Small print shops and sign makers need a semi-automatic swing-arm screen printing machine for paper, card, plastic sheet and thick boards. Today they pull prints by hand, and colour and register wander over a run. One operator lays the stock, starts the cycle with both hands free, and takes off the print. The machine must close the screen, print, part the mesh cleanly from the wet ink, spread fresh ink and open again.

It stands indoors among ink and wash-up fluid, runs whole shifts, and is reset several times a day for other screens and stock. The operator's hands are near the closing screen in every cycle, so that must be safe. Buyers are small firms, and price decides.

| Need | Target or limit |
|---|---|
| Volume | 200 a year |
| Print area | at least 350 mm along the stroke x 550 mm across |
| Stock, held flat without clips | up to 600 x 500 mm, 90 mm thick |
| Customers' screen frames | 450 to 700 mm front to back, 20 to 35 mm thick |
| Squeegee force | 350 N |
| Lift of the screen's front edge while printing | adjustable, 0 to 8 mm |
| Fine register, both ways and in angle | ±8 mm |
| Rate, without handling the stock | 900 cycles an hour |
| Force on a hand under the closing screen | 75 N at most |
| Emergency stop | EN ISO 13850 |
| Floor space in use | 950 x 1,800 mm |
| Mass | 500 kg at most |
| Supplies on site | 380 V three-phase; air at 5 to 8 bar |
| Works cost | 7,000 euros |

The designer's answer:

**What loads the arm**

The squeegee sets the loads. I design for 400 N, a little over the brief. The stroke begins at the front, 632 mm from the pivot, so the blade tries to lift the arm with 0.4 x 632 = 253 N m. The arm's own weight gives about 220 N m the other way. The arm must therefore be held both up and down, and it must stop at the same height every cycle.

An air cylinder could swing it. At a lever of 300 mm the weight needs 220 / 0.3 = 733 N, and a 50 mm bore gives 980 N at 5 bar. But air is a spring, so the shut height would follow the squeegee load, and the landing would need cushioning. I take a crank of 57.5 mm with a rod of 380 mm. Half a turn swings the arm 22.5 degrees, and both ends are dead centres: the screen slows down by itself, and squeegee load puts almost no torque on the gearbox. The worst torque is about 733 N x 0.0575 m = 42 N m, against 76 N m for a size 050 worm gearbox. At 1,400 / 40 = 35 rpm the half turn takes 0.86 s. A tension spring pulls the tail down and helps the motor. The rod is a turnbuckle, which sets the shut arm parallel to the table.

**Ninety millimetres of board**

Either the table or the arm must change height. A rising table would take its suction hose, register screws and hold-downs with it. I raise the arm instead. If the crank stayed in the base, lifting the pivot by 90 mm would tip the arm by about 17 degrees, since the rocker is only 300 mm long. So gearmotor, crank and pivot all hang on one saddle, which travels 100 mm on two 30 mm guide rods.

Two Tr20x4 screws lift it through 5:1 worm boxes, 0.8 mm a turn. A motor here would spare the operator some 110 turns for a thick board, but the cost aim decides for a handwheel on each side.

**The stroke, and a blade that follows**

The two blades sit 66 mm apart, and both must cross the print. For 400 mm of print the carriage runs 466 mm, and I give it 480 mm between buffers. It runs on two size 20 profile rails with a toothed belt. A motor at 1,370 rpm through 5:1 and a pulley of 150 mm a turn gives 685 mm/s and about 460 N; I expect 250 N of drag. A rodless air cylinder would be cheaper, but speed has to stay even at a slow setting, and compressed air surges when friction changes.

A squeegee locked at a set depth would lose pressure wherever the arm gives. I press each blade with two through-rod cylinders of 40 mm bore, which also guide it. The drag puts about 125 N sideways on each rod, some 210 mm below its cylinder; unless the maker allows that, the blades need separate guides. With a 16 mm rod the area is 1,056 mm², so a pair gives 1,056 N at 5 bar, and a regulator brings that down. Screw caps on the tail rods limit the depth.

There are two pairs of blades, 250 and 620 mm long. The long pair hangs on the rear panel when it isn't in use. Each holder is carried at its middle, so that it changes with one swivel bolt and one angle screw. The price is some bending: 350 N over 620 mm is 0.56 N/mm, and on an overhang of 310 mm with a section of about 31,000 mm⁴ the ends give 0.3 mm. The polyurethane edge has to take that up; if a print at full width shows that it doesn't, the holder needs a deeper section.

**Parting the mesh without moving the print**

A small cylinder lifts the screen's front clamp by up to 10 mm during the stroke; two nuts on the hanging rods set how much of it reaches the screen. The rear hinge matters more. With its axis 60 mm above the mesh, a lift of 8 mm over 792 mm would shift the stencil by 60 x 8 / 792 = 0.6 mm. I put the axis in the plane of the mesh, which leaves about 0.04 mm.

Both clamps are cut from one aluminium extrusion. Milled from 40 x 66 bar, about two thirds of the metal would be chips, so the die is worth buying at this cost.

**The table and its register**

The table is 700 x 600 mm: a 1.9 mm stainless top with 340 suction holes, bonded to aluminium bars and a 4.76 mm bottom plate. Stainless stands the wash-up. A ring blower sucks through the hollow core. Three M10x1 screws move the table, two at the front and one at the side, by 1 mm a turn and ±10 mm. Two springs take up their backlash. The table slides on four bronze pads, and two discs under the deck keep it from tipping when someone leans on the front edge.

**Hands under the screen**

A red flap along the front of the table works a switch with two contacts. Either contact drops the safety relay, which takes the torque off both drives and sets the brakes. The arm still runs on a little, about 20 mm by my estimate. So the front clamp only hangs from its holder, and can rise 40 mm. A hand then bears half the screen, 3 kg or 29 N, plus the clamp: about 45 N.

**Making 200 a year**

The base is welded from 50.8 mm wide steel tube with a 3 mm wall, and has a 4.76 mm deck. The arm is a welded channel 210 mm wide with a 19 mm bed and two keels under it. Arm and saddle are stress relieved, and the faces that locate rails, columns and bearings are machined after welding. Guards and panels are laser-cut, folded sheet. Brackets are laser cut, sawn from stock bar or milled, and most round pieces are turned. Only the clamp extrusion and the console's key mat need tooling. Motors, gearboxes, rails, cylinders, valves, blower and switchgear are bought.

Assembly starts with the welded base. The table and its adjusters follow, then electrics and blower, height gearboxes, saddle and columns, then the lift drive. The arm is built aside with rails, belt and stroke drive, and hoisted in. Carriage, blades and covers come next, then the screen clamps, console and panels.

**Check against the brief**

- Volume: the processes suit 200 a year.
- Print area: met, 400 x 600 mm.
- Stock: met for size, 700 x 600 mm of table, and for thickness, 100 mm with 3.5 mm left under the mesh. Holding is to be tested; small sheets leave holes open, which must be masked.
- Frames: met, 386 to 784 mm deep and 19 to 40 mm thick.
- Squeegee force: met, 1,056 N available. At 400 N I estimate that the head lifts 0.55 to 0.6 mm at the start of the stroke and under 0.1 mm at its end; to be tested. The air keeps the force up meanwhile.
- Screen lift: met, 0 to 10 mm.
- Register: met, ±10 mm.
- Rate: to be tested. Closing 0.86 s, blade down 0.17, stroke 0.68, change of blades 0.22, opening with the flood stroke 0.86 and blade up 0.22 make 3.0 s. That leaves 1 s of the 4 s for ramps and delays.
- Force on a hand: missed. At the front edge it is about 45 N of dead weight, with the impact still to be tested. Towards the back it is more: the rear clamp doesn't yield, and the frame's sides yield less the nearer they are to it. The rear clamp shuts behind the table, and a sign on each pivot cap warns the operator of it, but this needs a risk assessment. Before release the machine still needs a light curtain across the front, which stops the arm if a hand breaks it during closing, and interlocked guards at the sides, which open for the table locks and the rear clamp's knobs. The model still lacks both the curtain and these side guards. The curtain's distance from the screen depends on a stopping time still to be measured; it adds to the works cost and may take floor space.
- Emergency stop: two channels, with a monitored reset; to be tested against the standard.
- Floor space: to be checked with the light curtain and side guards; without them it is 828 mm over handwheel and register knob, and 1,595 mm from the foot pedal to the hood of the open arm.
- Mass: met, about 400 kg.
- Supplies: met but for a neutral, which the 24 V supply and the lift brake need and the buyer must confirm, or else a transformer must be added; the three motors total 1.97 kW, and the cylinders are sized at 5 bar.
- Works cost: not costed; it must be, with curtain and guards, before release. The handwheels, the shared extrusion, stock sections and bought drives serve it.
- Whole shifts: not shown; heat in the motors and gearboxes, and fatigue of welds and spring, have to be worked out at 900 cycles an hour.
- Ink and wash-up: the table top stands them; the air unit's polycarbonate bowls don't stand solvents and must become metal.
- Start with both hands free: met, by a foot pedal.

Two more weak spots are mine. The mesh can't be set closer than 3.5 mm to the table, because the clamps' ledges lie under the frame; thin sheets under small screens may need a perforated plate below them, which isn't in the model yet. And the full height range takes 125 turns; if buyers won't have that, the cross shaft needs a motor.

design.py (build123d, millimetres) builds the pieces and their assembly, and ends with product, the parts list, where each made piece names the folder of its shop programs. Its other words: bodies: what moves as one, the first standing still; joins: how the copies of a body hold; joints: a tree, each at 0 in the pose drawn; stops: copies that meet at the end of a range; loops: pins that close a linkage; couples: gears, screws, belts and cables; followers: pushed along until they touch; springs: their two ends; order: each copy with the way it comes from, and how far; show: about six seconds of the product at work; along: threaded on before the wire is fixed; beside: lies by the product; bends: pressed aside as the other moves; limbs: a latch, tab or flap that bends as part of its piece; carries: the load of its use; yearly: how many are made in a year; spec: the ratings, loads, sizes and flows of such a product; drives: what moves each axis; tools: tool points with their payload; harnesses: wires and cables with their ends, holds and runs, cut to length. Part 1 of 9:

FILE: design.py
"""Swing-arm flatbed screen printing machine: print area 400 x 600, vacuum table 600 x 700."""

from functools import cache
from math import acos, atan2, cos, degrees, dist, radians, sin, sqrt, tan, tau

from build123d import *


X, Y, Z = Vector(1, 0, 0), Vector(0, 1, 0), Vector(0, 0, 1)
ORIGIN = [(0, 0, 0)]
SIDES = (-1, 1)
CUT = Mode.SUBTRACT

# Stock, in inch sizes
INCH = 25.4
SHEET, SHEET_2, SHEET_3 = 1.52, 1.9, 3.04
PLATE_5, PLATE_6, PLATE_8, PLATE_10, PLATE_13, PLATE_16, PLATE_19 = 4.76, 6.35, 7.94, 9.53, 12.7, 15.88, 19.05
TUBE, LOW_TUBE, WIDE_TUBE, TUBE_WALL = 2 * INCH, 1.5 * INCH, 2.5 * INCH, 3

# Metric screws
CLEAR = {3: 3.4, 4: 4.5, 5: 5.5, 6: 6.6, 8: 9, 10: 11, 12: 13.5, 16: 17}
PITCH = {3: 0.5, 4: 0.7, 5: 0.8, 6: 1, 8: 1.25, 10: 1.5, 12: 1.75, 16: 2}
CAP_HEAD = {3: (5.5, 2.5), 4: (7, 3), 5: (8.5, 4), 6: (10, 5), 8: (13, 6), 10: (16, 8), 16: (24, 14)}  # diameter, key
BUTTON_HEAD = {3: (5.7, 1.65, 2), 4: (7.6, 2.2, 2.5), 5: (9.5, 2.75, 3), 6: (10.5, 3.3, 4), 8: (14, 4.4, 5)}  # diameter, height, key
HEX_HEAD = {5: (8, 3.5), 6: (10, 4)}  # flats, height
PRESS, PLAY, DOWEL_FIT = 0.03, 0.1, 0.02
EDGE_BREAK = 0.3  # on cut edges that a hand meets

# Base: y = 0 is the front of the legs
BASE_W, BASE_D, BASE_Z, DECK_Z = 700, 1100, 78, 811
FRAME_TOP = DECK_Z - PLATE_5
BAY_W, BAY_D = BASE_W - 2 * TUBE, BASE_D - 2 * TUBE
BAY_LOW, BAY_TOP = BASE_Z + TUBE, FRAME_TOP - LOW_TUBE
BAY_Z, BAY_H = (BAY_LOW + BAY_TOP) / 2, BAY_TOP - BAY_LOW
LEG_X, LEG_YS = (BASE_W - TUBE) / 2, (TUBE / 2, BASE_D - TUBE / 2)
LOW_RAIL_Z, TOP_RAIL_Z = BASE_Z + TUBE / 2, FRAME_TOP - LOW_TUBE / 2
CROSS_YS = (330, 705)  # inner cross rails
FRONT_SOLE_L = 225
FOOT_D, FOOT_H, FOOT_THREAD = 65, 110, 16
VENT_HOLE = 6  # under each closed tube, for welding
FLOOR_Z, FLOOR_SIZE = BAY_LOW + PLATE_5, (630, 997)  # floor plate
DECK_CABLE_AT, DECK_GLAND_AT, CABLE_HOLE, MOTOR_GLAND, GLAND_L = (-190, 752), (-235, 1022), 30, 20, 24
PLINTH_W, REAR_PLINTH_L, REAR_PLINTH_Y = 670, 100, 874
PLINTH_TOP = DECK_Z + TUBE
HOIST_X, HOIST_Y, HOIST_BLOCK_L = 255, 545, 64  # two M12 eye bolts stand over the centre of mass
EYE_BOLT_XS = (-150, 150)  # M12 in the plinth, for the slings that steady it

# Panels
PANEL_GAP, PANEL_FLANGE = 1.5, 15
TAB, TAB_HOLE, TAB_RISE = 32, 18, 26  # tab size, its hole from the leg, its hole from the rail
SIDE_TAB_ZS = (BAY_LOW + TAB_RISE, BAY_TOP - TAB_RISE)
VENT_ROWS, VENT_L, VENT_W, VENT_STEP, VENT_RISE, VENT_Z = (4, 5, 6, 5, 4), 76, 5, 116, 24, 312
REBATE_W, REBATE_Y = 0.75 * INCH, 10  # flat bars that frame the front panel
STILE_X, FRONT_PANEL_Y = (BAY_W - REBATE_W) / 2, REBATE_Y + PLATE_5
FRONT_STUDS = [(s * STILE_X, FRONT_PANEL_Y, z) for s in SIDES for z in (190, 470)]
SERVICE_H = 130  # fixed plate at the back for mains and air
SERVICE_Z = BAY_TOP - SERVICE_H / 2
REAR_H = BAY_H - SERVICE_H
REAR_Z = BAY_LOW + REAR_H / 2
REAR_TAB_ZS = (BAY_LOW + TAB_RISE, BAY_LOW + REAR_H - TAB_RISE)
MAIN_SWITCH_AT, GLAND_AT, AIR_UNIT_AT, AIR_HOLE_AT, BULKHEAD_THREAD = (230, 15), (150, -30), (-170, 25), (-111, -40), 14
MAIN_SWITCH_SIDE, MAIN_SWITCH_HOLES, MAIN_SWITCH_T = 48, 57, 6
AIR_UNIT_HOLES = [(0, s * 24) for s in SIDES]
SERVICE_EARTHS = [(85, -30), (270, -20)]
HOOK_X, HOOK_ZS, HOOK_W, HOOK_LEG, HOOK_REACH, HOOK_LIP = 200, (450, 540), 30, 30, 55, 7  # the long blades lie on the rear panel's hooks

# Console
CONSOLE_TOP, CONSOLE_LOW, CONSOLE_LIP, CONSOLE_D, CONSOLE_SLOPE = 712, 526, 12, 104, 30
CONSOLE_KNEE = CONSOLE_TOP - (CONSOLE_D - CONSOLE_LIP) / tan(radians(CONSOLE_SLOPE))
CONSOLE_SCREW_ZS, APRON_TOP = (560, 670), 762
CONTROL_W, CONTROL_H, CONTROL_DOWN, CONTROL_LAP = 300, 150, 93, 11
CONTROL_HOLES = [(sx * (CONTROL_W / 2 - 6), sy * (CONTROL_H / 2 - 6)) for sx in SIDES for sy in SIDES]
DISPLAY_AT, DISPLAY_WINDOW = (-87, 6), (76, 58)
KEY_SIZE, KEY_STEP, KEY_X, KEY_PROUD = 14, 19.5, -114, 1
KEYS = [(KEY_X + i * KEY_STEP, y) for y, first in ((27, 4), (-7, 4), (-40, 0)) for i in range(first, 7)]
KEY_WEB, KEY_WALL, KEY_PLUNGER, TACT_H = 1, 1.5, 5, 5
METER_AT, METER_CUTOUT, NEEDLE_AT, NEEDLE_L, NEEDLE_SWING = (100, 29), (64, 34), (0, -13), 25, 100
SPEED_KNOBS, STOP_AT = [(43, 33), (43, -22)], (100, -20)
BOARD_AT, BOARD_SIZE, BOARD_T, STANDOFF_L = (-56, 0), (160, 122), 1.6, 12  # controller
MAT_POST = (40, 10)  # the standoff that passes through the key mat
OVERLAY_SIZE, OVERLAY_T = (166, 132), 0.25
BOARD_HOLES = [(x, s * 56) for x in (-75, 0, 75) for s in SIDES] + [MAT_POST]
CONSOLE_CABLE_AT, FLAP_LEAD_HOLES, LEAD_HOLE = (-220, 0, 550), [(56, 0, 745), (20, 0, 570)], 10  # for the console's loom and the flap's lead
PEDAL_SOCKET_AT, PEDAL_AT = (263, -40), (380, -298)
RESET_AT, RESET_BEZEL, RESET_BEZEL_H, RESET_D, RESET_TRAVEL, RESET_DEPTH = (-45, 580), 29.5, 11, 22.5, 4, 52  # in the console's left end

# Electrical plate, facing the left panel
ELECTRIC_X, ELECTRIC_Y, ELECTRIC_W, ELECTRIC_FLANGE = -175, 517.5, 460, 32
ELECTRIC_H = BAY_TOP - FLOOR_Z
ELECTRIC_SCREW_X, ELECTRIC_SCREW_YS = 21, ((390, 645), CROSS_YS)  # into the floor plate, into the top rails
INVERTERS = [(-120, 190), (20, 190)]
INVERTER_HOLES = [(sx * 46.5, sy * 65.5) for sx in SIDES for sy in SIDES]
DIN_YS, DUCT_YS, DIN_L = (-30, -215), (70, -135), 420
DIN_HOLES = (-195, 195)
DUCT_W, DUCT_H, DUCT_SLOT, DUCT_STEP, INVERTER_H = 30, 50, 8, 20, 118
DEVICES = {  # place along the upper rail; width, height, depth, and the width of a lever
    "Breaker-1": (-150, 53.4, 85, 68, 48), "Motor protector-1": (-90, 45, 90, 78, 14), "Contactor-1": (-30, 45, 58, 73), "Contactor-2": (30, 45, 58, 73),
    "Brake relay-1": (70, 15.8, 80, 70), "Stroke brake relay-1": (90, 12.5, 80, 70), "Safety relay-1": (110, 22.5, 100, 115), "Power supply-1": (150, 40, 125, 113),
}
TERMINAL_W, TERMINAL_H = 8, 70
TERMINAL_ROWS = {  # by the place of their first terminal along the lower rail
    -170: {"lift": "Motor terminal-1", "brake": "Terminal-1", "saddle": "Earth terminal-1", "open": "Sensor terminal-1", "shut": "Sensor terminal-2", "stroke": "Motor terminal-2", "hold": "Terminal-2",
           "arm": "Earth terminal-2", "front": "Sensor terminal-3", "rear": "Sensor terminal-4", "squeegee": "Terminal-3", "flood": "Terminal-4", "peel": "Terminal-5"},
    102: {"fan": "Terminal-6", "vacuum": "Terminal-7", "blower": "Motor terminal-3"},
}
TERMINALS = {name: (copy, first + i * TERMINAL_W) for first, row in TERMINAL_ROWS.items() for i, (name, copy) in enumerate(row.items())}
FAN_AT, FAN_SIDE, FAN_H, FAN_FLANGE, FAN_BORE, FAN_HUB, FAN_HOLES, FAN_GUARD_T = (-238, ELECTRIC_Y), 120, 25, 4, 116, 42, 105, 3
FILTER_T = 2.5

# Vacuum blower, to its catalogue sizes
BLOWER_D, BLOWER_W, BLOWER_AXIS, BLOWER_MOUTH, BLOWER_MOTOR_D, BLOWER_MOTOR_L = 286, 85, 154, 250, 156, 209
CHANNEL_R, CHANNEL_D, STRIPPER_W, IMPELLER_D, IMPELLER_W, BLOWER_SHAFT, BLOWER_ROTOR = 108, 52, 50, 240, 24, 20, (35, 115)
BLOWER_PORT_Y, BLOWER_PORTS, BLOWER_PORT_Z, BLOWER_THREAD, BLOWER_FOOT_T, MOUNT_H = 300, 115, 46, 47.8, 5, 30
BLOWER_FEET = [(sx * 112.5, y) for sx in SIDES for y in (50, 145)]
HOSE_BORE, HOSE_D, CUFF_L, VACUUM_HOLE = 38, 46, 36, 90
VALVE_TAIL, RELIEF_AT, RELIEF_THREAD = 72, (-36, -26), 26.44  # G3/4
BLOWER_GLAND, VACUUM_LEAD = (39, -95, 80), (-25, -165, 0)
SILENCER_L, PIPE_STUD, ELBOW_D, ELBOW_LEG, EXHAUST_HOLE = 130, 16, 56, 50, 70  # the warm exhaust leaves through the floor plate

# Air valves on the floor plate and regulators in the deck
VALVES, VALVE_HOLES, COIL_GLAND = [(-232 - 18 * i, 980 - 115 * i) for i in range(3)], [(-9, s * 8) for s in SIDES], (76, 27.5, 9)  # squeegee, flood blade, peel
REGULATORS, REGULATOR_THREAD, REGULATOR_SIDE, REGULATOR_PORT_Z, REGULATOR_H = [(-265, 940), (-205, 940)], 30, 40, -26, 42
DIAL_D, DIAL_H, DIAL_Z = 24, 3, 38
FITTING_Z, FITTING_L, FITTING_STUD, AIRWAY, THROTTLE_H = 12, 22, 5.5, 3, 20
PORT_THREAD, SERVICE_THREAD, PORT_DEPTH = 9.73, 13.16, 8  # G1/8, G1/4
VALVE_L, VALVE_W, VALVE_H, VALVE_ENDS, VALVE_OUTLETS, VALVE_EXHAUSTS, COIL_SIDE = 60, 27, 18, (5, 12), (-9.5, 9.5), (-16, 16), 26
AIR_UNIT_L, AIR_UNIT_SIDE, AIR_UNIT_H, AIR_UNIT_OFF, AIR_BRACKET_T, BOWL_D, BOWL_L, DUMP_VALVE_L = 94, 40, 28, 30, 4, 34, 64, 48
BOWL_XS = [s * (AIR_UNIT_L - AIR_UNIT_SIDE) / 2 for s in SIDES]

# Mounts for cable ties, by their screws
TIE_BRIDGE, TIE_H = 10, 5
PLATE_TIES, FLOOR_TIES = [(-222, -75), (-222, 230), (222, -75)], [(-170, 930), (-180, 760), (-203, 270), (40, 1038), (-215, 1038)]
SADDLE_TIE, CHEEK_TIE, BED_TIES = (-62, 597), (55, -2), [(-56, -100), (-56, -215), (-56, -330), (-14, -330)]
CARRIAGE_TIES, LANE_X = [(-185, -599), (-10, -620), (165, -599)], 15

# Table and its three register adjusters
TABLE_W, TABLE_D, TABLE_Z = 700, 600, 860
EDGE_W, CORE_H = 2 * INCH, 1.5 * INCH
CORE_Z = TABLE_Z - SHEET_2 - CORE_H
TABLE_LOW = CORE_Z - PLATE_5
BAR_D, BAR_H, SPACER_D = 2 * INCH, 1.875 * INCH, 1.375 * INCH
TABLE_FRONT = -BAR_D - SPACER_D
TABLE_Y = TABLE_FRONT + TABLE_D / 2
SUCTION_D, SUCTION_STEP, SUCTION_GRID = 1.5, 30, (20, 17)  # suction holes
RIB_XS, RIB_L = (-180, -60, 60, 180), 440  # air passes round the ribs' ends
HOLD_DOWN_XS, HOLD_DOWN_HOLE, HOLD_DOWN_THREAD, HOLD_DOWN_DISC, HEX_BAR = (RIB_XS[0], RIB_XS[-1]), 56, 16, 76, 0.875 * INCH
HOLD_DOWN_Z = FRAME_TOP - PLAY - PLATE_8  # each disc is screwed up to a feeler under the deck, and locked
TABLE_SPRING_Z, TABLE_SPRING_D, TABLE_SPRING_WIRE, TABLE_SPRING_PEG = 777, 18, 2.5, 10  # two springs take up the registers' backlash
TABLE_SPRING_SPAN = Vector(100, -100)
TABLE_SPRING_L = TABLE_SPRING_SPAN.length + TABLE_SPRING_PEG + TABLE_SPRING_WIRE
SPRING_POSTS = [(x + TABLE_SPRING_SPAN.X, TABLE_Y + TABLE_SPRING_SPAN.Y) for x in HOLD_DOWN_XS]
PADS, PAD_D, PAD_SPIGOT = [(s * 260, y) for s in SIDES for y in (90, 450)], 50, 16
LOCK_EAR, LOCK_HOLE, LOCK_D, LOCK_SPIGOT, LOCK_STUD = 64, 40, 60, (30, 4), 20
TABLE_LOCKS = [(s * (TABLE_W - LOCK_EAR) / 2, TABLE_FRONT + TABLE_D + 46) for s in SIDES]  # at the table's rear corners, reached from the sides with the screen down
SPIGOT_SEAT, SPIGOT_BORE, SPIGOT_L = 40, 32, 52
ADJUST_X, ADJUST_Z, ADJUST_TRAVEL, ADJUST_THREAD, ADJUST_PITCH = 275, DECK_Z - BAR_H / 2, 10, 10, 1
ADJUST_L, ADJUST_THREAD_L = 50, 44  # the tip ends inside the bar, so that only the collar locates the screw
NUT_W, NUT_L, NUT_FLOOR, NUT_PIN, NUT_PIN_TOP, POCKET_R, PIN_SLOT_H = 24, 18, 9, 12, 41, 6, 10
NUT_SOLE, NUT_SOLE_T = (32, 44), 3.5  # rides on the bar and keeps the nut from cocking
BOSS_D, BOSS_L, BOSS_SINK, BOSS_HOLES, COLLAR_D, COLLAR_L = 38, 14, 4, (-13, 13), 16, 4
KNOB_D, KNOB_L, KNOB_OFF, KNOB_BORE, KNOB_SCREW, KNOB_CAP_D = 38, 46, 30, 28, 12, 28
BAR_SCREW_XS, SPACER_XS = (190, 235), (170, 255)

# Safety flap: from the middle of the table's front top edge
FLAP_W, FLAP_D, FLAP_Z, FLAP_SWING = 500, 66, -7, 12
FLAP_PIN_Y, FLAP_PIN_Z, FLAP_PIN_D, FLAP_PIN_L = -14, -16, 6, 50
SWITCH_BLOCK_W, SWITCH_BLOCK_D, SWITCH_BLOCK_ZS = 58, 38, (-66, -27)
FLAP_LUG_W, FLAP_LUG_D, FLAP_LUG_Z, FLAP_HEEL = 34, 1.25 * INCH, -22, 4
FLAP_SPRING_AT, FLAP_SPRING_D, FLAP_SPRING_WIRE, FLAP_SPRING_L = (-8, -30), 8, 1, 18
TRIP_AT, TRIP_D, TRIP_L, TRIP_THREAD, TRIP_Z = (7, -28), 12, 45, 16, SWITCH_BLOCK_ZS[1] - 0.5  # the flap's switch
PLUNGER_D, PLUNGER_L, PLUNGER_TRAVEL = 4, 12, 4
SWITCH_BLOCK_HOLES = [(s * 21, -34) for s in SIDES]
SWITCH_COVER_H, SWITCH_COVER_Z, SWITCH_COVER_XS = 24, -54, (-17, 17)

# Columns and saddle
PIVOT_Y, PIVOT_Z, HEIGHT_RANGE = 650, 1060, (-13.5, 86.5)  # at the lowest, the screen clamps clear the table by 0.5
GUIDE_X, GUIDE_Y, GUIDE_D, GUIDE_BUSH_D, GUIDE_BUSH_L = 263, CROSS_YS[1], 30, 38, 16
SCREW_X, SCREW_Y, LEAD_D, LEAD, LEAD_END = 298, 800, 20, 4, 12  # lead screws inside the columns
LEAD_FLOAT = 2  # under the column's top, which only steadies the screw: its gearbox takes the thrust
JACK_CENTRES, JACK_WORM, JACK_WORM_Z, JACK_H, JACK_RATIO, JACK_HUB = 25, 22, 36, 50, 5, 42
JACK_HOLES, JACK_SINK = [(s * 23, y) for s in SIDES for y in (-23, 7)], 9.2
CROSS_SHAFT_D, HANDWHEEL_X, HANDWHEEL_R = INCH / 2, 362, 48
CROSS_SHAFT_Y, CROSS_SHAFT_Z = SCREW_Y + JACK_CENTRES, DECK_Z + JACK_WORM_Z
COLUMN_OUT, COLUMN_W, COLUMN_D, COLUMN_TOP = 33, 2 * INCH, 3 * INCH, 1218  # COLUMN_OUT: screw to outer face
COLUMN_Z, COLUMN_IN = PLINTH_TOP + PLATE_13, COLUMN_OUT - PLATE_6
COLUMN_BOLTS = [(s, y - SCREW_Y) for s, y in ((-6, GUIDE_Y), (22, GUIDE_Y), (-48, REAR_PLINTH_Y), (22, REAR_PLINTH_Y))]
COLUMN_TOP_W, COLUMN_CAP_HOLES, SCREW_BUSH_D = 115, [(17, s * 21) for s in SIDES], 16
SLIDE_W, SLIDE_ZS = 68, (-70, 45)  # from the pivot axis
SLIDE_BOLT_ZS, CAP_T, CAP_BOSS = (-15, 25), 16, 30
CAP_BOLTS, CAP_DOWELS = [(sx * 18, sz * 30) for sx in SIDES for sz in SIDES], [(0, s * 30) for s in SIDES]
JOURNAL_D, PIVOT_BUSH_D, BUSH_FLANGE = 30, 38, 3
SADDLE_W, SADDLE_Z, SADDLE_FRONT = 550, 972, SCREW_Y - TUBE / 2
SADDLE_BACK, BEAM_Z, BEAM_H, SADDLE_PAD_T = SADDLE_FRONT + WIDE_TUBE, 987, 1.5 * INCH, 0.875 * INCH
NUT_BLOCK_H, LEAD_NUT_D, LEAD_NUT_L, LOCK_Z, NIPPLE_Z = 102, 30, 40, 1047, 1062
NUT_BLOCK_W, SHOE_T, SHOE_W, SHOE_H, SHOE_FLOAT, LOCK_WASHER_T = 1.875 * INCH, 7 * INCH / 16, 38, 0.75 * INCH, 1.5, 2
LEAD_NUT_HOLES = [(s * 15, s * 15) for s in SIDES]
POST_X, POST_ZS = 82, (690, 1004)  # to the middle of the sloping top
KNEE_H, KNEE_W = 105, 18  # the ribs between the beam and its posts
SADDLE_PLATE_Y, SADDLE_PLATE_W, SADDLE_PLATE_ZS = SADDLE_BACK + TUBE, 272, (585, 824)

# Worm gearboxes and IEC B14 motors, to their catalogue sizes
WORM_50 = dict(centres=50, worm=28, low=60, high=84, length=120, hub=92, face=43.5, bore=25, key=(8, 7, 4), spigot=70, circle=85, thread=8, flange=80)
WORM_40 = dict(centres=40, worm=22, low=50, high=71.5, length=100, hub=78, face=36.5, bore=18, key=(6, 6, 3.5), spigot=60, circle=75, thread=6, flange=70)
IEC_80 = dict(flange=120, circle=100, spigot=80, shaft=19, reach=40, key=6, body=156, length=292, core=(-130, -45), box=124, glands=(-20, 20))  # with its brake
IEC_71 = dict(flange=105, circle=85, spigot=70, shaft=14, reach=30, key=5, body=138, length=270, core=(-115, -45), box=112, glands=(-20, 20))  # with its brake
MOTOR_FLANGE_T, COOLING_FAN_W, COWL_GAP, LIFT_RATIO, STROKE_RATIO = 10, 24, 10, 40, 5
SPIGOT_RECESS, HUB_HOLE = 3, 48

# Arm: from the pivot axis, with the arm closed
ARM_POSE, ARM_OPEN = 12, 22.5
ARM_W, ARM_FRONT, ARM_BACK, ARM_LOW = 8.25 * INCH, -668.5, 545, 67
ARM_BED, ARM_TOP = ARM_LOW + PLATE_19, ARM_LOW + 1.875 * INCH
ARM_INNER = ARM_W / 2 - PLATE_19
NOSE_Y, NOSE_TOP = ARM_FRONT - PLATE_10, 129
PIVOT_D, PIVOT_SHOULDER, HANGER_W = 2 * INCH, GUIDE_X - SLIDE_W / 2 - PLAY, 1.75 * INCH
PIVOT_HUB_D, PIVOT_HUB_L, PIVOT_HUB_FIT = 2.75 * INCH, 40, 0.2
KEEL_X, KEEL_YS, KEEL_KNEE, KEEL_ZS = ARM_INNER - PLATE_13 / 2, (-350, -32), -150, (30, -15)  # the blade bars pass 26 under the keels
HANGER_X = GUIDE_X + SLIDE_W / 2 + BUSH_FLANGE + PLAY + HANGER_W / 2
HANGER_Y, HANGER_ZS, HANGER_SEAT, EYE_Z = -30, (-20, 45), -15, -95
TIE_D, TIE_TOP, OUTRIGGER_H, OUTRIGGER_SINK = 0.75 * INCH, ARM_TOP + PLATE_19, 0.875 * INCH, 9
SIDE_XS, TIE_SINK, ARM_HOIST_YS = [s * (ARM_W - PLATE_19) / 2 for s in SIDES], 6.5, (-400, 515)  # four M10 eye bolts hoist the arm
BUFFER_XS, BUFFER_Z, BUFFER_D, BUFFER_L = (-52, 52), 124, 17, 16  # a pair takes the 11 J of the carriage and its motor at top speed
RAIL_X, RAIL_Y, RAIL_L, RAIL_STEP, RAIL_HOLES, BLOCK_H = 62, -337, 660, 60, 11, 30  # size 20 profile rails
BLOCK_HOLES = [(sx * 16, sy * 18) for sx in SIDES for sy in SIDES]
BLOCK_THREAD, BLOCK_SINK = 6, 6  # the blocks are tapped M5 x 6, and their screws go 5.3 in
RAIL_W, SHOULDER_W, SHOULDER_H = 20, 6, INCH / 16
BELT_X, BELT_Z, BELT_W, BELT_T, IDLER_Y, PULLEY_Y = 8, 99.5, 20, 1.7, -632, 143  # HTD 5M belt
PULLEY_TEETH, BELT_PITCH, PULLEY_W, GROOVE_D, GROOVE_IN = 30, 5, 24, 3.1, 0.6
PULLEY_R = PULLEY_TEETH * BELT_PITCH / tau - 0.57
PULLEY_SEAT, PULLEY_KEY_L, IDLER_H = 22, 20, 18
CIRCLIP_GROOVE, CIRCLIP_T, CIRCLIP_W, CIRCLIP_LUG, CIRCLIP_GAP = 17, 1.2, 2.4, 3.9, 3.6  # DIN 471 for a shaft of 18
NIP_W, NIP_H, NIP_L, NIP_FOOT, NIP_TAB, NIP_YS = 60, 28, 96, 16, 38, (-571, -8)  # guards over both pulleys' nips
NIP_HOLES = [(-NIP_W / 2 - NIP_FOOT + 6, y) for y in (-15, 15 - NIP_L)]
BRIDGE_L, BRIDGE_HOLES = 104, [(x, s * 24) for x in SIDE_XS for s in SIDES]
BRIDGE_SLIDE, TENSION_Y = 12, 203  # two screws draw the bridge back to tension the belt
ARM_CABLE_AT, ARM_GLAND_AT, COVER_CABLE_AT = (-64, 55), (58, 405), (-52, 55)  # ways through the bed and the cover

# Covers of the arm
COVER_W, COVER_ZS, COVER_BACK, FACE_LOW = 154, (146, 192), 85, 97
FACE_SCREWS = [(x, 117) for x in (-11, 12, 35)]
COVER_POST_XS, POST_THREAD = (-30, 30), 11
GUARD_TOP, HOOD_FRONT, HOOD_TOP, SKIRT_LOW, SKIRT_SCREW_Z = 206, 200, 238, 84, 98
GUARD_SCREW_YS, HOOD_SCREW_YS = (103, 183), (240, 490)
CHAIN_X, CHAIN_W, CHAIN_CLEAR, CHAIN_H, CHAIN_WALL, CHAIN_PIN, CHAIN_PLAY = -46, 41, 30, 20, 2.5, 6, 0.2
CHAIN_R, CHAIN_BEND, CHAIN_LOOP_Y, CHAIN_RUNS = 38, 45, -632, (10, 4)  # links in the lower and the upper run
CHAIN_LINK = 2 * CHAIN_R * tan(radians(CHAIN_BEND / 2))
CHAIN_LOOP = 180 // CHAIN_BEND  # joints that are bent
CHAIN_LINKS = sum(CHAIN_RUNS) + CHAIN_LOOP - 1
CHAIN_FOOT_Y, MAST_Y = (CHAIN_LOOP_Y + links * CHAIN_LINK for links in CHAIN_RUNS)
CHAIN_HOLES, CHAIN_TIE_Y = [(s * 10, 4) for s in SIDES], 22
TRACK_X, TRACK_Z, TRACK = 95, 190, 0.75 * INCH  # the bar that carries the stroke sensors
TRACK_FRONT = NOSE_Y + PLATE_5
SLIDER_YS, SLIDER_L, SLIDER_WALL, SLIDER_TAIL = (-652, -194), 34, 6.5, 45
SLIDER_SIDE, SENSOR_SIDE, SENSOR_L, SENSOR_TAIL = TRACK + 2 * SLIDER_WALL, 18, 36, 10
SENSOR_AT = (32, 33, (SLIDER_SIDE + SENSOR_SIDE) / 2)  # the middle of its face, from the slider
SENSOR_HOLES = [((TRACK + SLIDER_WALL) / 2 - SENSOR_AT[0], s * 5.5) for s in SIDES]
FLAG_X, FLAG_Y, FLAG_L, FLAG_H, FLAG_Z, FLAG_POST_W, FLAG_SCREW_YS = 135, -582, 160, 28, 222, 30, (-7, 7)
FLAG_HOLES, MAST_X = [(-18, s * 8) for s in SIDES], -84
MAST_HOLES, MAST_W, MAST_TOP = [(-20, s * 8) for s in SIDES], 30, COVER_ZS[1] + 2 * CHAIN_R

# Lift: a crank and rod that ride with the saddle
CRANK_R, ROD_L, ROD_X, CRANK_Y = 57.5, 380, 60.5, 963
ROCKER_PIN, SPRING_PIN = (300, 20), (270, 35)
CRANK_Z = PIVOT_Z + ROCKER_PIN[1] - sqrt((ROD_L + CRANK_R) ** 2 - (CRANK_Y - PIVOT_Y - ROCKER_PIN[0]) ** 2)  # closed at dead centre
BALL_W, EYE_L, EYE_THREAD, THIN_NUT, WASHER_T = 21, 64, 28, 8, 5  # M16 rod ends
BALL_D, EYE_D, EYE_W, EYE_NECK = 1.125 * INCH, 38, 15, 22
CRANK_FACE = ROD_X - BALL_W / 2 - WASHER_T
LIFT_X = -35
LIFT_FACE = LIFT_X - WORM_50["face"]
CAM_L, CAM_T, CAM_R, CAM_HUB, CAM_GAP, LIFT_SENSOR_L = 22, 10, 50, 44, 1.2, 50  # a sensor of range 2 is sure to 1.6
LIFT_SENSOR_Y = CRANK_Y - CAM_R - CAM_GAP
CAM_XS = [LIFT_X - WORM_50["hub"] / 2 - i * CAM_L for i in range(2)]
LIFT_SENSOR_XS = [x - CAM_L + CAM_T / 2 for x in CAM_XS]
SPRING_X, SPRING_ANCHOR, SPRING_D, SPRING_WIRE, ANCHOR_D = -110, (925, 755), 32, 4, 12
ROD_THREAD, ANCHOR_THREAD = 34, 12
SHIELD_W, SHIELD_BACK, SHIELD_LOW, SHIELD_GAP, SHIELD_SCREW_XS = 284, 1030, 719, 3, (-60, 10, 115)  # the crank guard fills the deck's window at every height
SHIELD_TOP = SADDLE_PLATE_ZS[1] + SHEET
ROD_SLOT_W, ROD_SLOT_END, BRUSH_XS = 32, 1007, (5.5, 45.5)

# Carriage and blades
STROKE, PRINT_L, BRAKING = 480, 400, 35  # both blades sweep the whole print; the carriage slows over BRAKING once the flag meets a sensor
BLADE_DROP, BLADE_TILT, ROD_PITCH = 44, 15, 1.25  # with the depth caps wound back; the cylinders' rods end in M12 x 1.25
CARRIAGE_Z = ARM_BED + BLOCK_H
CARRIAGE_TOP = CARRIAGE_Z + PLATE_13
CARRIAGE_FRONT, CARRIAGE_BACK = -661, -487
TIE_Y = CARRIAGE_BACK + STROKE + BUFFER_L + TIE_D / 2
SLIDER_ENDS = (TRACK_FRONT + SLIDER_L / 2, FLAG_Y + FLAG_L / 2 + STROKE - BRAKING - SENSOR_AT[1])
TRACK_STOP_Y = SLIDER_ENDS[1] + SLIDER_TAIL + CAP_HEAD[5][0] / 2  # a screw keeps the rear sensor within the flag's reach
CARRIAGE_W, CARRIAGE_WAIST, WING_BACK, BUFFER_BAY = 444, 240, -537, 140
BLOCK_YS, BELT_CLAMP_Y, BELT_CLAMP_HOLES = (-612, -530), -535, [(-11, s * 18) for s in SIDES]
BLADE_YS, CYLINDER_X = (-632, -566), 194
BLADE_CYLINDER = dict(bore=40, side=54, length=90, stroke=45, rod=16, holes=38, ports=(-14, -80))  # ISO 21287
PEEL_CYLINDER = dict(bore=32, side=47, length=54, stroke=10, rod=12, holes=32.5, ports=(-12, -45))
THROTTLE_SWIVEL, DISTRIBUTOR_YS, DISTRIBUTOR_X = 50, range(-644, -553, 30), -106  # squeegee down and up, flood blade down and up
DISTRIBUTOR_H, DISTRIBUTOR_IN, DISTRIBUTOR_OUT, DISTRIBUTOR_HOLES = 16, 30, (17, 10), [(0, s * 10) for s in SIDES]
CHEEK_X, CHEEK_W, CHEEK_H, CHEEK_YS, CHEEK_HOLES = 137, 58, 50.8, (-653, -545), (-18, 18)
CHEEK_NOTCH = (19, 27)  # clears the holder's rider
CAP_D, CAP_ZS, CAP_FLOOR, CAP_BORE, CAP_LOCK_Z, SLEEVE_SEAT, SLEEVE_BORE = 33, (190, 251), 235, 26, 8, 22, 17
TAIL_TOP, TAIL_THREAD = CAP_ZS[1] - 1 - CARRIAGE_Z, 35  # the cylinder's tail rod
CLEVIS_ZS, CLEVIS_W, CLEVIS_D, CLEVIS_SCREW_Z = (-75, -6), 1.375 * INCH, 1.25 * INCH, -52
BLADE_BAR_L, BLADE_BAR_T, BLADE_BAR_ZS = 416, 0.625 * INCH, (-41 - 1.125 * INCH, -41)
SWIVEL_W, SWIVEL_GAP, SWIVEL_EAR, SWIVEL_BORE, SWIVEL_Z, SWIVEL_R, SWIVEL_ROOF, SWIVEL_HOLES = 76, 40, 22, 13.5, -84, 10, 10.5, (-46, 46)
SWIVEL_L, SWIVEL_D, SWIVEL_LIP = 108, INCH, 4
QUADRANT_R, QUADRANT_RIM, QUADRANT_H, TILLER_RIM = 23, 8, 28, 6.5  # a second screw, in an arc slot, holds the blade's angle
LUG_XS = (SHEET_3 - SWIVEL_GAP / 2, SWIVEL_GAP / 2 - PLAY)
CLOSE = {8: 8.2}  # holes that locate by their screw
BLADE_L, LONG_BLADE_L = 250, 620  # a pair for small screens, and a pair for the whole print width
BLADE_TOP, STRIP_T, STRIP_H = -102, 9, 50
BLADE_SCREW_STEP, BLADE_SCREW_Z, HOLDER_LOW, HOLDER_BACK, HOLDER_LUG = 55, -112, BLADE_TOP - INCH, 6, 19
BLADE_SCREW_XS = {length: [(i - count // 2) * BLADE_SCREW_STEP for i in range(count)] for length, count in ((BLADE_L, 5), (LONG_BLADE_L, 11))}
LUG_TOP = SWIVEL_Z + (SWIVEL_ROOF - HOLDER_LUG / 2 * sin(radians(BLADE_TILT))) / cos(radians(BLADE_TILT))
HOLDER_YS = (-HOLDER_LUG / 2, STRIP_T / 2 + 8)
FLOOD_H, FLOOD_BEVEL, FLOOD_LAND = 40, 30, 0.8  # it reaches the mesh at any tilt, but not the table

# Screen clamps and front holder
CLAMP_ZS, CLAMP_D, CLAMP_WEB, CLAMP_LEDGE, CLAMP_ROOF, CLAMP_RIB, CLAMP_SCREW_Y = (-186, -120), 40, 6, 3, 10, 5, -18
MESH_Z = CLAMP_ZS[0] + CLAMP_LEDGE
REAR_CLAMP_L, REAR_CLAMP_Y, REAR_KNOB_XS = 716, -5, (-255, -85, 85, 255)
FRONT_CLAMP_L, FRONT_CLAMP_Y, FRONT_KNOB_XS = 360, -801, (-74, 74)
CLAMP_TRAVEL, CLAMP_KNOB_D, CLAMP_STUD, CLAMP_STUD_IN, CLAMP_PAD_H, CLAMP_PAD_THREAD = (-7.5, 15), 40, 40, 12, 12, 6  # frames 19 to 40 thick
CLAMP_KNOB_Z = CLAMP_ZS[1] + CLAMP_TRAVEL[1] + 1
CLAMP_TILT, CLAMP_DROOP, CUP_D, CUP_BORE = 6, 1, 36, 25  # both clamps tilt with the screen as its front rises, and the front one floats back
HINGE_Z, HINGE_PIN, HINGE_SLOT, HINGE_FLOAT, HINGE_REACH = -110, 6, 6.8, 10, 6.5
HINGE_W, HINGE_D, HINGE_T, HINGE_FOOT, HINGE_HOLES = 44, 1.125 * INCH, 5, 3, [(s * 16.5, 0) for s in SIDES]
EAR_W, EAR_D, EAR_ZS, EAR_LIP, EAR_HOLES = 36, INCH, (MESH_Z - 10, -138), -126, [(s * 12, z) for s in SIDES for z in (-168, -146)]
EAR_BUSH, EAR_FORK_W, EAR_FORK_CROTCH = 10, 55, -132  # the rear clamp hinges in the plane of the mesh, so that peeling doesn't shift the stencil
EAR_FORK_Y = round((CLAMP_ZS[1] - CLAMP_RIB - MESH_Z) * sin(radians(CLAMP_TILT)), 1)
EAR_PIN_Y = EAR_FORK_Y + PLATE_13 / 2
WAY_X, WAY_H, WAY_L, WAY_HOLES = (ARM_W + PLATE_5) / 2, PLATE_16, 500, range(-220, 221, 110)  # the front holder hangs on a way along each side of the arm
WAY_Y, CHEEK_FRONT = ARM_FRONT + WAY_L / 2, -170
HOLDER_Y, HOLDER_W, HOLDER_D, HOLDER_Z, HOLDER_BLOCK_H = -785, 286, 48, 41, 1.5 * INCH
HOLDER_TOP = HOLDER_Z + PLATE_8
RIDER_XS, RIDER_L, RIDER_H, RIDER_STUD, RIDER_PLAY = (-11, 1.125 * INCH - 11), 100, 1.625 * INCH, 30, 0.2  # from the middle of the way
RIDER_Y = ARM_FRONT + RIDER_L / 2 - HOLDER_Y
HOLDER_RANGE = (0, CHEEK_FRONT - ARM_FRONT - RIDER_L)
RIDER_HOLES, RIDER_SLOT, RIDER_SET = [(10, s * 38) for s in SIDES], 5.8, 2  # each rider is set to its way, in slots, by up to 2 either way
KEEL_SLOT, KEEL_SLOT_X, KEEL_SLOT_Y = 28, 75, KEEL_YS[0] - HOLDER_Y - HOLDER_RANGE[1] - 3  # too wide to nip the peel's tubes
TUBE_SLOT_AT, TUBE_SLOT, HOLDER_TIE_Y = (36, 100), (22, 64), 195
DROP_X, DROP_D, DROP_HOLES, THUMB_Z = 125, INCH / 2, [(0, s * 16) for s in SIDES], -88
DROP_BUSH_D, DROP_BUSH_FLANGE, BUSH_SCREW_ZS = 0.75 * INCH, INCH / 8, (-10, -28)
DROP_HEAD, DROP_HEAD_L, DROP_THREAD, DROP_NUT_D, DROP_NUT_H, DROP_LOCK_Z = 16, 32, 28, 28, 36, 8
FREE_RISE = 40  # the front clamp only hangs from its holder: a hand under it bears no more than its weight and the screen's
DROP_POST_TOP = HOLDER_Z - HOLDER_BLOCK_H - DROP_BUSH_FLANGE - FREE_RISE
DROP_POST_D, FORK_GAP, FORK_TOP = 18, HINGE_T + 0.4, HINGE_Z + HINGE_REACH + 1.5

# Places of the modules
ARM = Location((0, PIVOT_Y, PIVOT_Z), (-ARM_POSE, 0, 0))
BACK, UP = Y.rotate(Axis.X, -ARM_POSE), Z.rotate(Axis.X, -ARM_POSE)
CONSOLE_FACE = Location((0, -CONSOLE_LIP, 0), (90 - CONSOLE_SLOPE, 0, 0)) * Pos(0, -CONTROL_DOWN, 0)
CONTROL = Pos(0, 0, CONSOLE_TOP) * CONSOLE_FACE * Pos(0, 0, SHEET_2)
ELECTRIC = Location(Plane((ELECTRIC_X, ELECTRIC_Y, FLOOR_Z + ELECTRIC_H / 2), x_dir=-Y, z_dir=-X))
RESET = Location(Plane((-BASE_W / 2, *RESET_AT), x_dir=-Y, z_dir=-X))
SERVICE = Location(Plane((0, BASE_D - TUBE_WALL, SERVICE_Z), x_dir=-X, z_dir=Y))
BLOWER = Pos(BLOWER_PORTS / 2, BLOWER_PORT_Y, FLOOR_Z + MOUNT_H)
FLAP = Pos(0, TABLE_FRONT, TABLE_Z)
ADJUSTERS = [Location((s * ADJUST_X, TABLE_FRONT, ADJUST_Z), (90, 0, 0)) for s in SIDES]
ADJUSTERS.append(Location(Plane((BASE_W / 2, -SPACER_D / 2, ADJUST_Z), x_dir=Y, z_dir=X)))
LIFT_BOX = Location(Plane((LIFT_X, CRANK_Y, CRANK_Z), x_dir=-Y, z_dir=X))
STROKE_BOX = ARM * Pos(BELT_X, PULLEY_Y, ARM_TOP + PLATE_10 + WORM_40["face"])
BLADES = [ARM * Location((0, y, 0), (0, 0, turn)) for y, turn in zip(BLADE_YS, (0, 180))]
LONG_BLADES = [Location(Plane((0, BASE_D - TUBE_WALL + 2 + LUG_TOP, z + HOLDER_YS[1]), x_dir=-X, z_dir=-Y)) for z in HOOK_ZS]
RAMS = [blade * Pos(s * CYLINDER_X, 0, 0) for blade in BLADES for s in SIDES]
CYLINDERS = [ram * Location((0, 0, CARRIAGE_Z), (0, 0, turn)) for ram, turn in zip(RAMS, (180, 0, 180, 0))]
HOLDER = ARM * Pos(0, HOLDER_Y, 0)
REAR_CLAMP, FRONT_CLAMP = ARM * Pos(0, REAR_CLAMP_Y, 0), ARM * Location((0, FRONT_CLAMP_Y, 0), (0, 0, 180))
CLAMP_KNOBS = [clamp * Pos(x, CLAMP_SCREW_Y, CLAMP_KNOB_Z) for clamp, xs in ((REAR_CLAMP, REAR_KNOB_XS), (FRONT_CLAMP, FRONT_KNOB_XS)) for x in xs]
DROPS = [HOLDER * Pos(s * DROP_X, 0, 0) for s in SIDES]
WAYS = [ARM * Location((s * WAY_X, WAY_Y, ARM_LOW + WAY_H / 2), (0, 0, 90 - 90 * s)) for s in SIDES]
RIDER_SCREWS = [HOLDER * Location((s * WAY_X, RIDER_Y, ARM_LOW - RIDER_STUD), (180, 0, 0)) for s in SIDES]
COLUMNS = [Location((s * SCREW_X, SCREW_Y, 0), (0, 0, 90 - 90 * s)) for s in SIDES]
HANGERS = [ARM * Pos(s * HANGER_X, HANGER_Y, 0) for s in SIDES]
EARS = [REAR_CLAMP * Pos(s * HANGER_X, 0, 0) for s in SIDES]
PIVOT_HUBS = [ARM * Location(Plane((s * (ARM_W + PIVOT_HUB_L) / 2, 0, 0), x_dir=Z, z_dir=X)) for s in SIDES]
NIP_GUARDS = [ARM * Location((BELT_X, y, ARM_BED), (0, 0, turn)) for y, turn in zip(NIP_YS, (0, 180))]
TENSIONERS = [ARM * Pos(x, TENSION_Y, ARM_TOP) for x in SIDE_XS]
SLIDERS = [ARM * Pos(TRACK_X, y, TRACK_Z) for y in SLIDER_YS]
EARTHS = [SERVICE * Location((*point, -SHEET_3), (180, 0, 0)) for point in SERVICE_EARTHS]
EARTHS += [Pos(-280, -50, CONSOLE_LOW + SHEET), Location((SADDLE_TIE[0], SADDLE_PLATE_Y, POST_ZS[0] - 18), (90, 0, 0)), ARM * Location((-15, 55, ARM_LOW), (180, 0, 0))]
EARTHS += [CONTROL * Location((125, -50, -SHEET_2), (180, 0, 0))]
AIR_VALVES = [Location((*point, FLOOR_Z), (0, 0, -90)) for point in VALVES]
DISTRIBUTORS = [ARM * Pos(DISTRIBUTOR_X, y, CARRIAGE_TOP) for y in DISTRIBUTOR_YS]
MOTOR_GLANDS = [Pos(*DECK_GLAND_AT, DECK_Z), ARM * Location((*ARM_GLAND_AT, ARM_LOW), (180, 0, 0))]
THROTTLES = [place * Location((BLADE_CYLINDER["side"] / 2, 0, z), (90 + s * (90 - THROTTLE_SWIVEL), 90, 0)) for place, s in zip(CYLINDERS, (1, -1, 1, -1)) for z in BLADE_CYLINDER["ports"]]
VACUUM_VALVE = BLOWER * Pos(-BLOWER_PORTS / 2, 0, BLOWER_PORT_Z)
EXHAUST = VACUUM_VALVE * Location((BLOWER_PORTS, 0, 0), (90, 0, 0))
LOCKS = [Location(Plane((s * (SCREW_X + COLUMN_OUT), SCREW_Y, LOCK_Z), x_dir=Y * s, z_dir=X * s)) for s in SIDES]
ANGLE_SCREWS = [blade * Location((-SWIVEL_GAP / 2, -QUADRANT_R, SWIVEL_Z), (0, -90, 0)) for blade in BLADES]
CUFFS = [Location((0, TABLE_Y, VACUUM_VALVE.position.Z + VALVE_TAIL), (180, 0, 0)), Pos(0, TABLE_Y, TABLE_LOW - SPIGOT_L)]
TABLE_SPRINGS = [Location(Plane((*post, TABLE_SPRING_Z), x_dir=Z.cross(TABLE_SPRING_SPAN), z_dir=-TABLE_SPRING_SPAN)) * Pos(0, 0, -(TABLE_SPRING_PEG + TABLE_SPRING_WIRE) / 2) for post in SPRING_POSTS]

# The crank's angle follows from the arm's
ROCKER_AT = (ARM * Pos(ROD_X, *ROCKER_PIN)).position
CRANK_AT = Vector(ROD_X, CRANK_Y, CRANK_Z)
CRANK_SPAN = (ROCKER_AT - CRANK_AT).length
CRANK_ANGLE = degrees(atan2(CRANK_Y - ROCKER_AT.Y, ROCKER_AT.Z - CRANK_Z) - acos((CRANK_SPAN**2 + CRANK_R**2 - ROD_L**2) / (2 * CRANK_SPAN * CRANK_R)))
CRANK_CLOSED = degrees(atan2(CRANK_Y - PIVOT_Y - ROCKER_PIN[0], PIVOT_Z + ROCKER_PIN[1] - CRANK_Z)) - CRANK_ANGLE
CRANK = Location((0, CRANK_Y, CRANK_Z), (CRANK_ANGLE, 0, 0))
CRANK_PIN_AT = (CRANK * Pos(ROD_X, 0, CRANK_R)).position
ROD_WAY = (ROCKER_AT - CRANK_PIN_AT).normalized()
ROD_ENDS = [Location(Plane(CRANK_PIN_AT, x_dir=X, z_dir=ROD_WAY)), Location(Plane(ROCKER_AT, x_dir=X, z_dir=-ROD_WAY))]
ROD_AT_SHIELD = CRANK_PIN_AT + ROD_WAY * ((SHIELD_TOP + SHEET / 2 - CRANK_PIN_AT.Z) / ROD_WAY.Z)
CAMS = [Location((x, CRANK_Y, CRANK_Z), (turn - CRANK_CLOSED, 0, 0)) for x, turn in zip(CAM_XS, (90, 270))]
SPRING_LOW, SPRING_TOP = Vector(SPRING_X, *SPRING_ANCHOR), (ARM * Pos(SPRING_X, *SPRING_PIN)).position
SPRING_WAY = (SPRING_TOP - SPRING_LOW).normalized()
SPRING_L = (SPRING_TOP - SPRING_LOW).length + ANCHOR_D + SPRING_WIRE
SPRING = Location(Plane(SPRING_LOW, x_dir=X.cross(SPRING_WAY), z_dir=SPRING_WAY)) * Pos(0, 0, -(ANCHOR_D + SPRING_WIRE) / 2)


# Features that the pieces share


def spots(points, way=Z, frame=Location()):
    """A place at each point of the frame, with its z along way."""
    return [frame * Location(Plane(Vector(point), z_dir=way)) for point in points]


def seats(points, along, way=Z, frame=Location()):
    """A place at each point of the frame, with its x along and its z along way."""
    return [frame * Location(Plane(Vector(point), x_dir=along, z_dir=way)) for point in points]


def level(points, z=0, about=(0, 0)):
    return [(about[0] + x, about[1] + y, z) for x, y in points]


def square(side):
    return [(sx * side / 2, sy * side / 2) for sx in SIDES for sy in SIDES]


def across(width, middle=0):
    return middle - width / 2, middle + width / 2


def block(xs, ys, zs, mode=Mode.ADD):
    with Locations(tuple(sum(span) / 2 for span in (xs, ys, zs))):
        Box(*(abs(span[1] - span[0]) for span in (xs, ys, zs)), mode=mode)


def boss(d, points, way, length, mode=Mode.ADD):
    with Locations(*spots(points, way)):
        Cylinder(d / 2, length, align=(Align.CENTER, Align.CENTER, Align.MIN), mode=mode)


def drill(d, points, way, depth):
    boss(d, points, way, depth, CUT)


def core_size(d, pitch):
    return round(d - pitch + 0.01, 1)


def tap(d, points, way, depth, pitch=None):
    """A blind thread, over a core hole that is three pitches deeper."""
    pitch = pitch or PITCH[d]
    drill(core_size(d, pitch), points, way, depth + 3 * pitch)
    drill(d, points, way, depth)


def stud_end(d, shoulder, tip):
    """The profile of a threaded end, from its tip to the relief at its shoulder."""
    way, root = 1 if tip > shoulder else -1, relief_size(d)
    return (0, tip), (root, tip), (d, tip - way * (d - root) / 2), (d, shoulder + way * 2 * PITCH[d]), (root, shoulder + way * 2 * PITCH[d]), (root, shoulder)


def relief_size(d):
    return d - 1.5 * PITCH[d]


def counterbore(size, points, way, depth, sink):
    drill(CLEAR[size], points, way, depth)
    drill(CAP_HEAD[size][0] + 1, points, way, sink)

def countersink(size, points, way, depth):
    """For an ISO 10642 head."""
    drill(CLEAR[size], points, way, depth)
    with Locations(*spots(points, way)):
        Cone(1.12 * size, size / 2, 0.62 * size, align=(Align.CENTER, Align.CENTER, Align.MIN), mode=CUT)


def outline(*corners):
    """A sketch through corners (u, v) or (u, v, radius)."""
    with BuildSketch(mode=Mode.PRIVATE) as sketch:
        Polygon(*(corner[:2] for corner in corners), align=None)
        for corner in corners:
            if len(corner) == 3:
                fillet(sketch.vertices().sort_by_distance((*corner[:2], 0))[0], corner[2])
    return sketch.sketch


def rounded(width, height, radius, points=((0, 0),)):
    """A sketch of rectangles with round corners, or of slots."""
    with BuildSketch(mode=Mode.PRIVATE) as sketch:
        with Locations(*points):
            if 2 * radius < min(width, height):
                RectangleRounded(width, height, radius)
            else:
                SlotOverall(max(width, height), min(width, height), rotation=90 * (height > width))
    return sketch.sketch


def hexagon(flats):
    with BuildSketch(mode=Mode.PRIVATE) as sketch:
        RegularPolygon(flats / 2, 6, major_radius=False)
    return sketch.sketch


def folded(t, *path):
    """The section of a sheet that lies left of the path, bent to an inside radius of one thickness."""
    points = [Vector(point) for point in path]
    lefts = [Z.cross(b - a).normalized() for a, b in zip(points, points[1:])]
    near, far = [], []
    for point, before, after in zip(points, lefts[:1] + lefts, lefts + lefts[-1:]):
        other, turn = point + (before + after) * (t / (1 + before.dot(after))), before.cross(after).Z
        radii = [(), ()] if abs(turn) < 1e-6 else [(2 * t,), (t,)] if turn > 0 else [(t,), (2 * t,)]
        near.append((point.X, point.Y, *radii[0]))
        far.append((other.X, other.Y, *radii[1]))
    return outline(*near, *reversed(far))


def prism(sketch, axis, span, mode=Mode.ADD):
    """Extrudes a sketch over a span of an axis. The sketch shows y and z for "X", x and z for "Y", x and y for "Z"."""
    plane, way = {"X": (Plane.YZ, X), "Y": (Plane.XZ, Y), "Z": (Plane.XY, Z)}[axis]
    extrude(Pos(way * min(span)) * (plane * sketch), max(span) - min(span), dir=way, mode=mode)


def turned(*profile, mode=Mode.ADD):
    """Revolves a profile of (diameter, z) about z."""
    revolve(Plane.XZ * outline(*((corner[0] / 2, *corner[1:]) for corner in profile)), Axis.Z, mode=mode)


def box_tube(width, height, axis, span):
    prism(rounded(width, height, 1.5 * TUBE_WALL), axis, span)
    prism(rounded(width - 2 * TUBE_WALL, height - 2 * TUBE_WALL, TUBE_WALL / 2), axis, span, CUT)


def deburred(blank, t=SHEET):
    """A steel sheet that is too large for the tumbler: its cut edges are broken by hand before coating."""
    through = lambda edge: abs(edge.length - t) < 0.001
    with BuildPart() as sheet:
        add(blank)
        cuts = sheet.faces().filter_by(lambda face: any(map(through, face.edges())))
        chamfer([edge for edge in cuts.edges() if not through(edge) and not edge.is_closed], EDGE_BREAK)
    return sheet.part


def hood_section(width, low, top):
    return folded(SHEET, (width / 2, low), (width / 2, top), (-width / 2, top), (-width / 2, low))


def hood_end(width, low, top):
    return outline((width / 2, low), (width / 2, top, 2 * SHEET), (-width / 2, top, 2 * SHEET), (-width / 2, low))


# Welded base


@cache
def make_front_leg():
    with BuildPart() as leg:
        box_tube(TUBE, TUBE, "Z", (0, FRAME_TOP - BASE_Z))
        drill(CLEAR[6], [(0, 0, z - BASE_Z) for z in CONSOLE_SCREW_ZS], -Y, TUBE)
        drill(12, [(0, 0, z - BASE_Z) for z in CONSOLE_SCREW_ZS], Y, TUBE)  # the console's screws pass through and seat on the front wall
    return leg.part


@cache
def make_rear_leg():
    with BuildPart() as leg:
        box_tube(TUBE, TUBE, "Z", (0, FRAME_TOP - BASE_Z))
    return leg.part


@cache
def make_low_side_rail():
    with BuildPart() as rail:
        box_tube(TUBE, TUBE, "Y", across(BAY_D))
        drill(VENT_HOLE, ORIGIN, -Z, TUBE)
    return rail.part


@cache
def make_top_side_rail():
    with BuildPart() as rail:
        box_tube(TUBE, LOW_TUBE, "Y", across(BAY_D))
        drill(VENT_HOLE, ORIGIN, -Z, TUBE)
    return rail.part


@cache
def make_low_cross_rail():
    with BuildPart() as rail:
        box_tube(TUBE, TUBE, "X", across(BAY_W))
        drill(VENT_HOLE, ORIGIN, -Z, TUBE)
    return rail.part


def make_front_top_rail():
    with BuildPart() as rail:
        box_tube(TUBE, LOW_TUBE, "X", across(BAY_W))
        drill(CLEAR[8], [(s * x, TUBE / 2, ADJUST_Z - TOP_RAIL_Z) for s in SIDES for x in BAR_SCREW_XS], -Y, TUBE)
    return rail.part


@cache
def make_top_cross_rail():
    with BuildPart() as rail:
        box_tube(TUBE, LOW_TUBE, "X", across(BAY_W))
        drill(6, [(ELECTRIC_X + ELECTRIC_SCREW_X, 0, -LOW_TUBE / 2)], Z, TUBE_WALL)
    return rail.part


@cache
def make_front_sole():
    """Under the leg and the side rail, tapped for the foot."""
    with BuildPart() as plate:
        prism(rounded(TUBE, FRONT_SOLE_L, 1.5 * TUBE_WALL, [(0, (FRONT_SOLE_L - TUBE) / 2)]), "Z", (-PLATE_10, 0))
        Hole(FOOT_THREAD / 2)
    return plate.part


@cache
def make_rear_sole():
    """Let into the end of the leg"""
    side = TUBE - 2 * (TUBE_WALL + PLAY)
    with BuildPart() as plate:
        prism(rounded(side, side, 2), "Z", (0, PLATE_10))
        Hole(FOOT_THREAD / 2)
    return plate.part


@cache
def make_panel_stile():
    with BuildPart() as stile:
        block(across(REBATE_W), (0, PLATE_5), (0, CONSOLE_LOW - BAY_LOW))
    return stile.part


def make_panel_sill():
    with BuildPart() as sill:
        block(across(BAY_W - 2 * REBATE_W), (0, PLATE_5), (0, REBATE_W))
    return sill.part


def make_floor_plate():
    fan = (FAN_AT[0], FAN_AT[1] - BASE_D / 2)
    with BuildPart() as plate:
        prism(rounded(*FLOOR_SIZE, 5), "Z", (0, PLATE_5))
        for x in range(-50, 51, 2 * VENT_W):  # the fan's inlet grille
            prism(rounded(VENT_W, round(sqrt(110**2 - 4 * x**2)), VENT_W, [(fan[0] + x, fan[1])]), "Z", (0, PLATE_5), CUT)
        drill(EXHAUST_HOLE, [(BLOWER_PORTS, BLOWER_PORT_Y - SILENCER_L - ELBOW_LEG - BASE_D / 2)], Z, PLATE_5)
        drill(4, level(square(FAN_HOLES), about=fan), Z, PLATE_5)
        drill(4, level(FLOOR_TIES, about=(0, -BASE_D / 2)), Z, PLATE_5)
        drill(3, [hole for x, y in VALVES for hole in level(VALVE_HOLES, about=(x, y - BASE_D / 2))], Z, PLATE_5)
        drill(10, level(BLOWER_FEET, about=(BLOWER_PORTS / 2, BLOWER_PORT_Y - BASE_D / 2)), Z, PLATE_5)
        drill(6, [(ELECTRIC_X + ELECTRIC_SCREW_X, y - BASE_D / 2) for y in ELECTRIC_SCREW_YS[0]], Z, PLATE_5)
    return deburred(plate.part, PLATE_5)
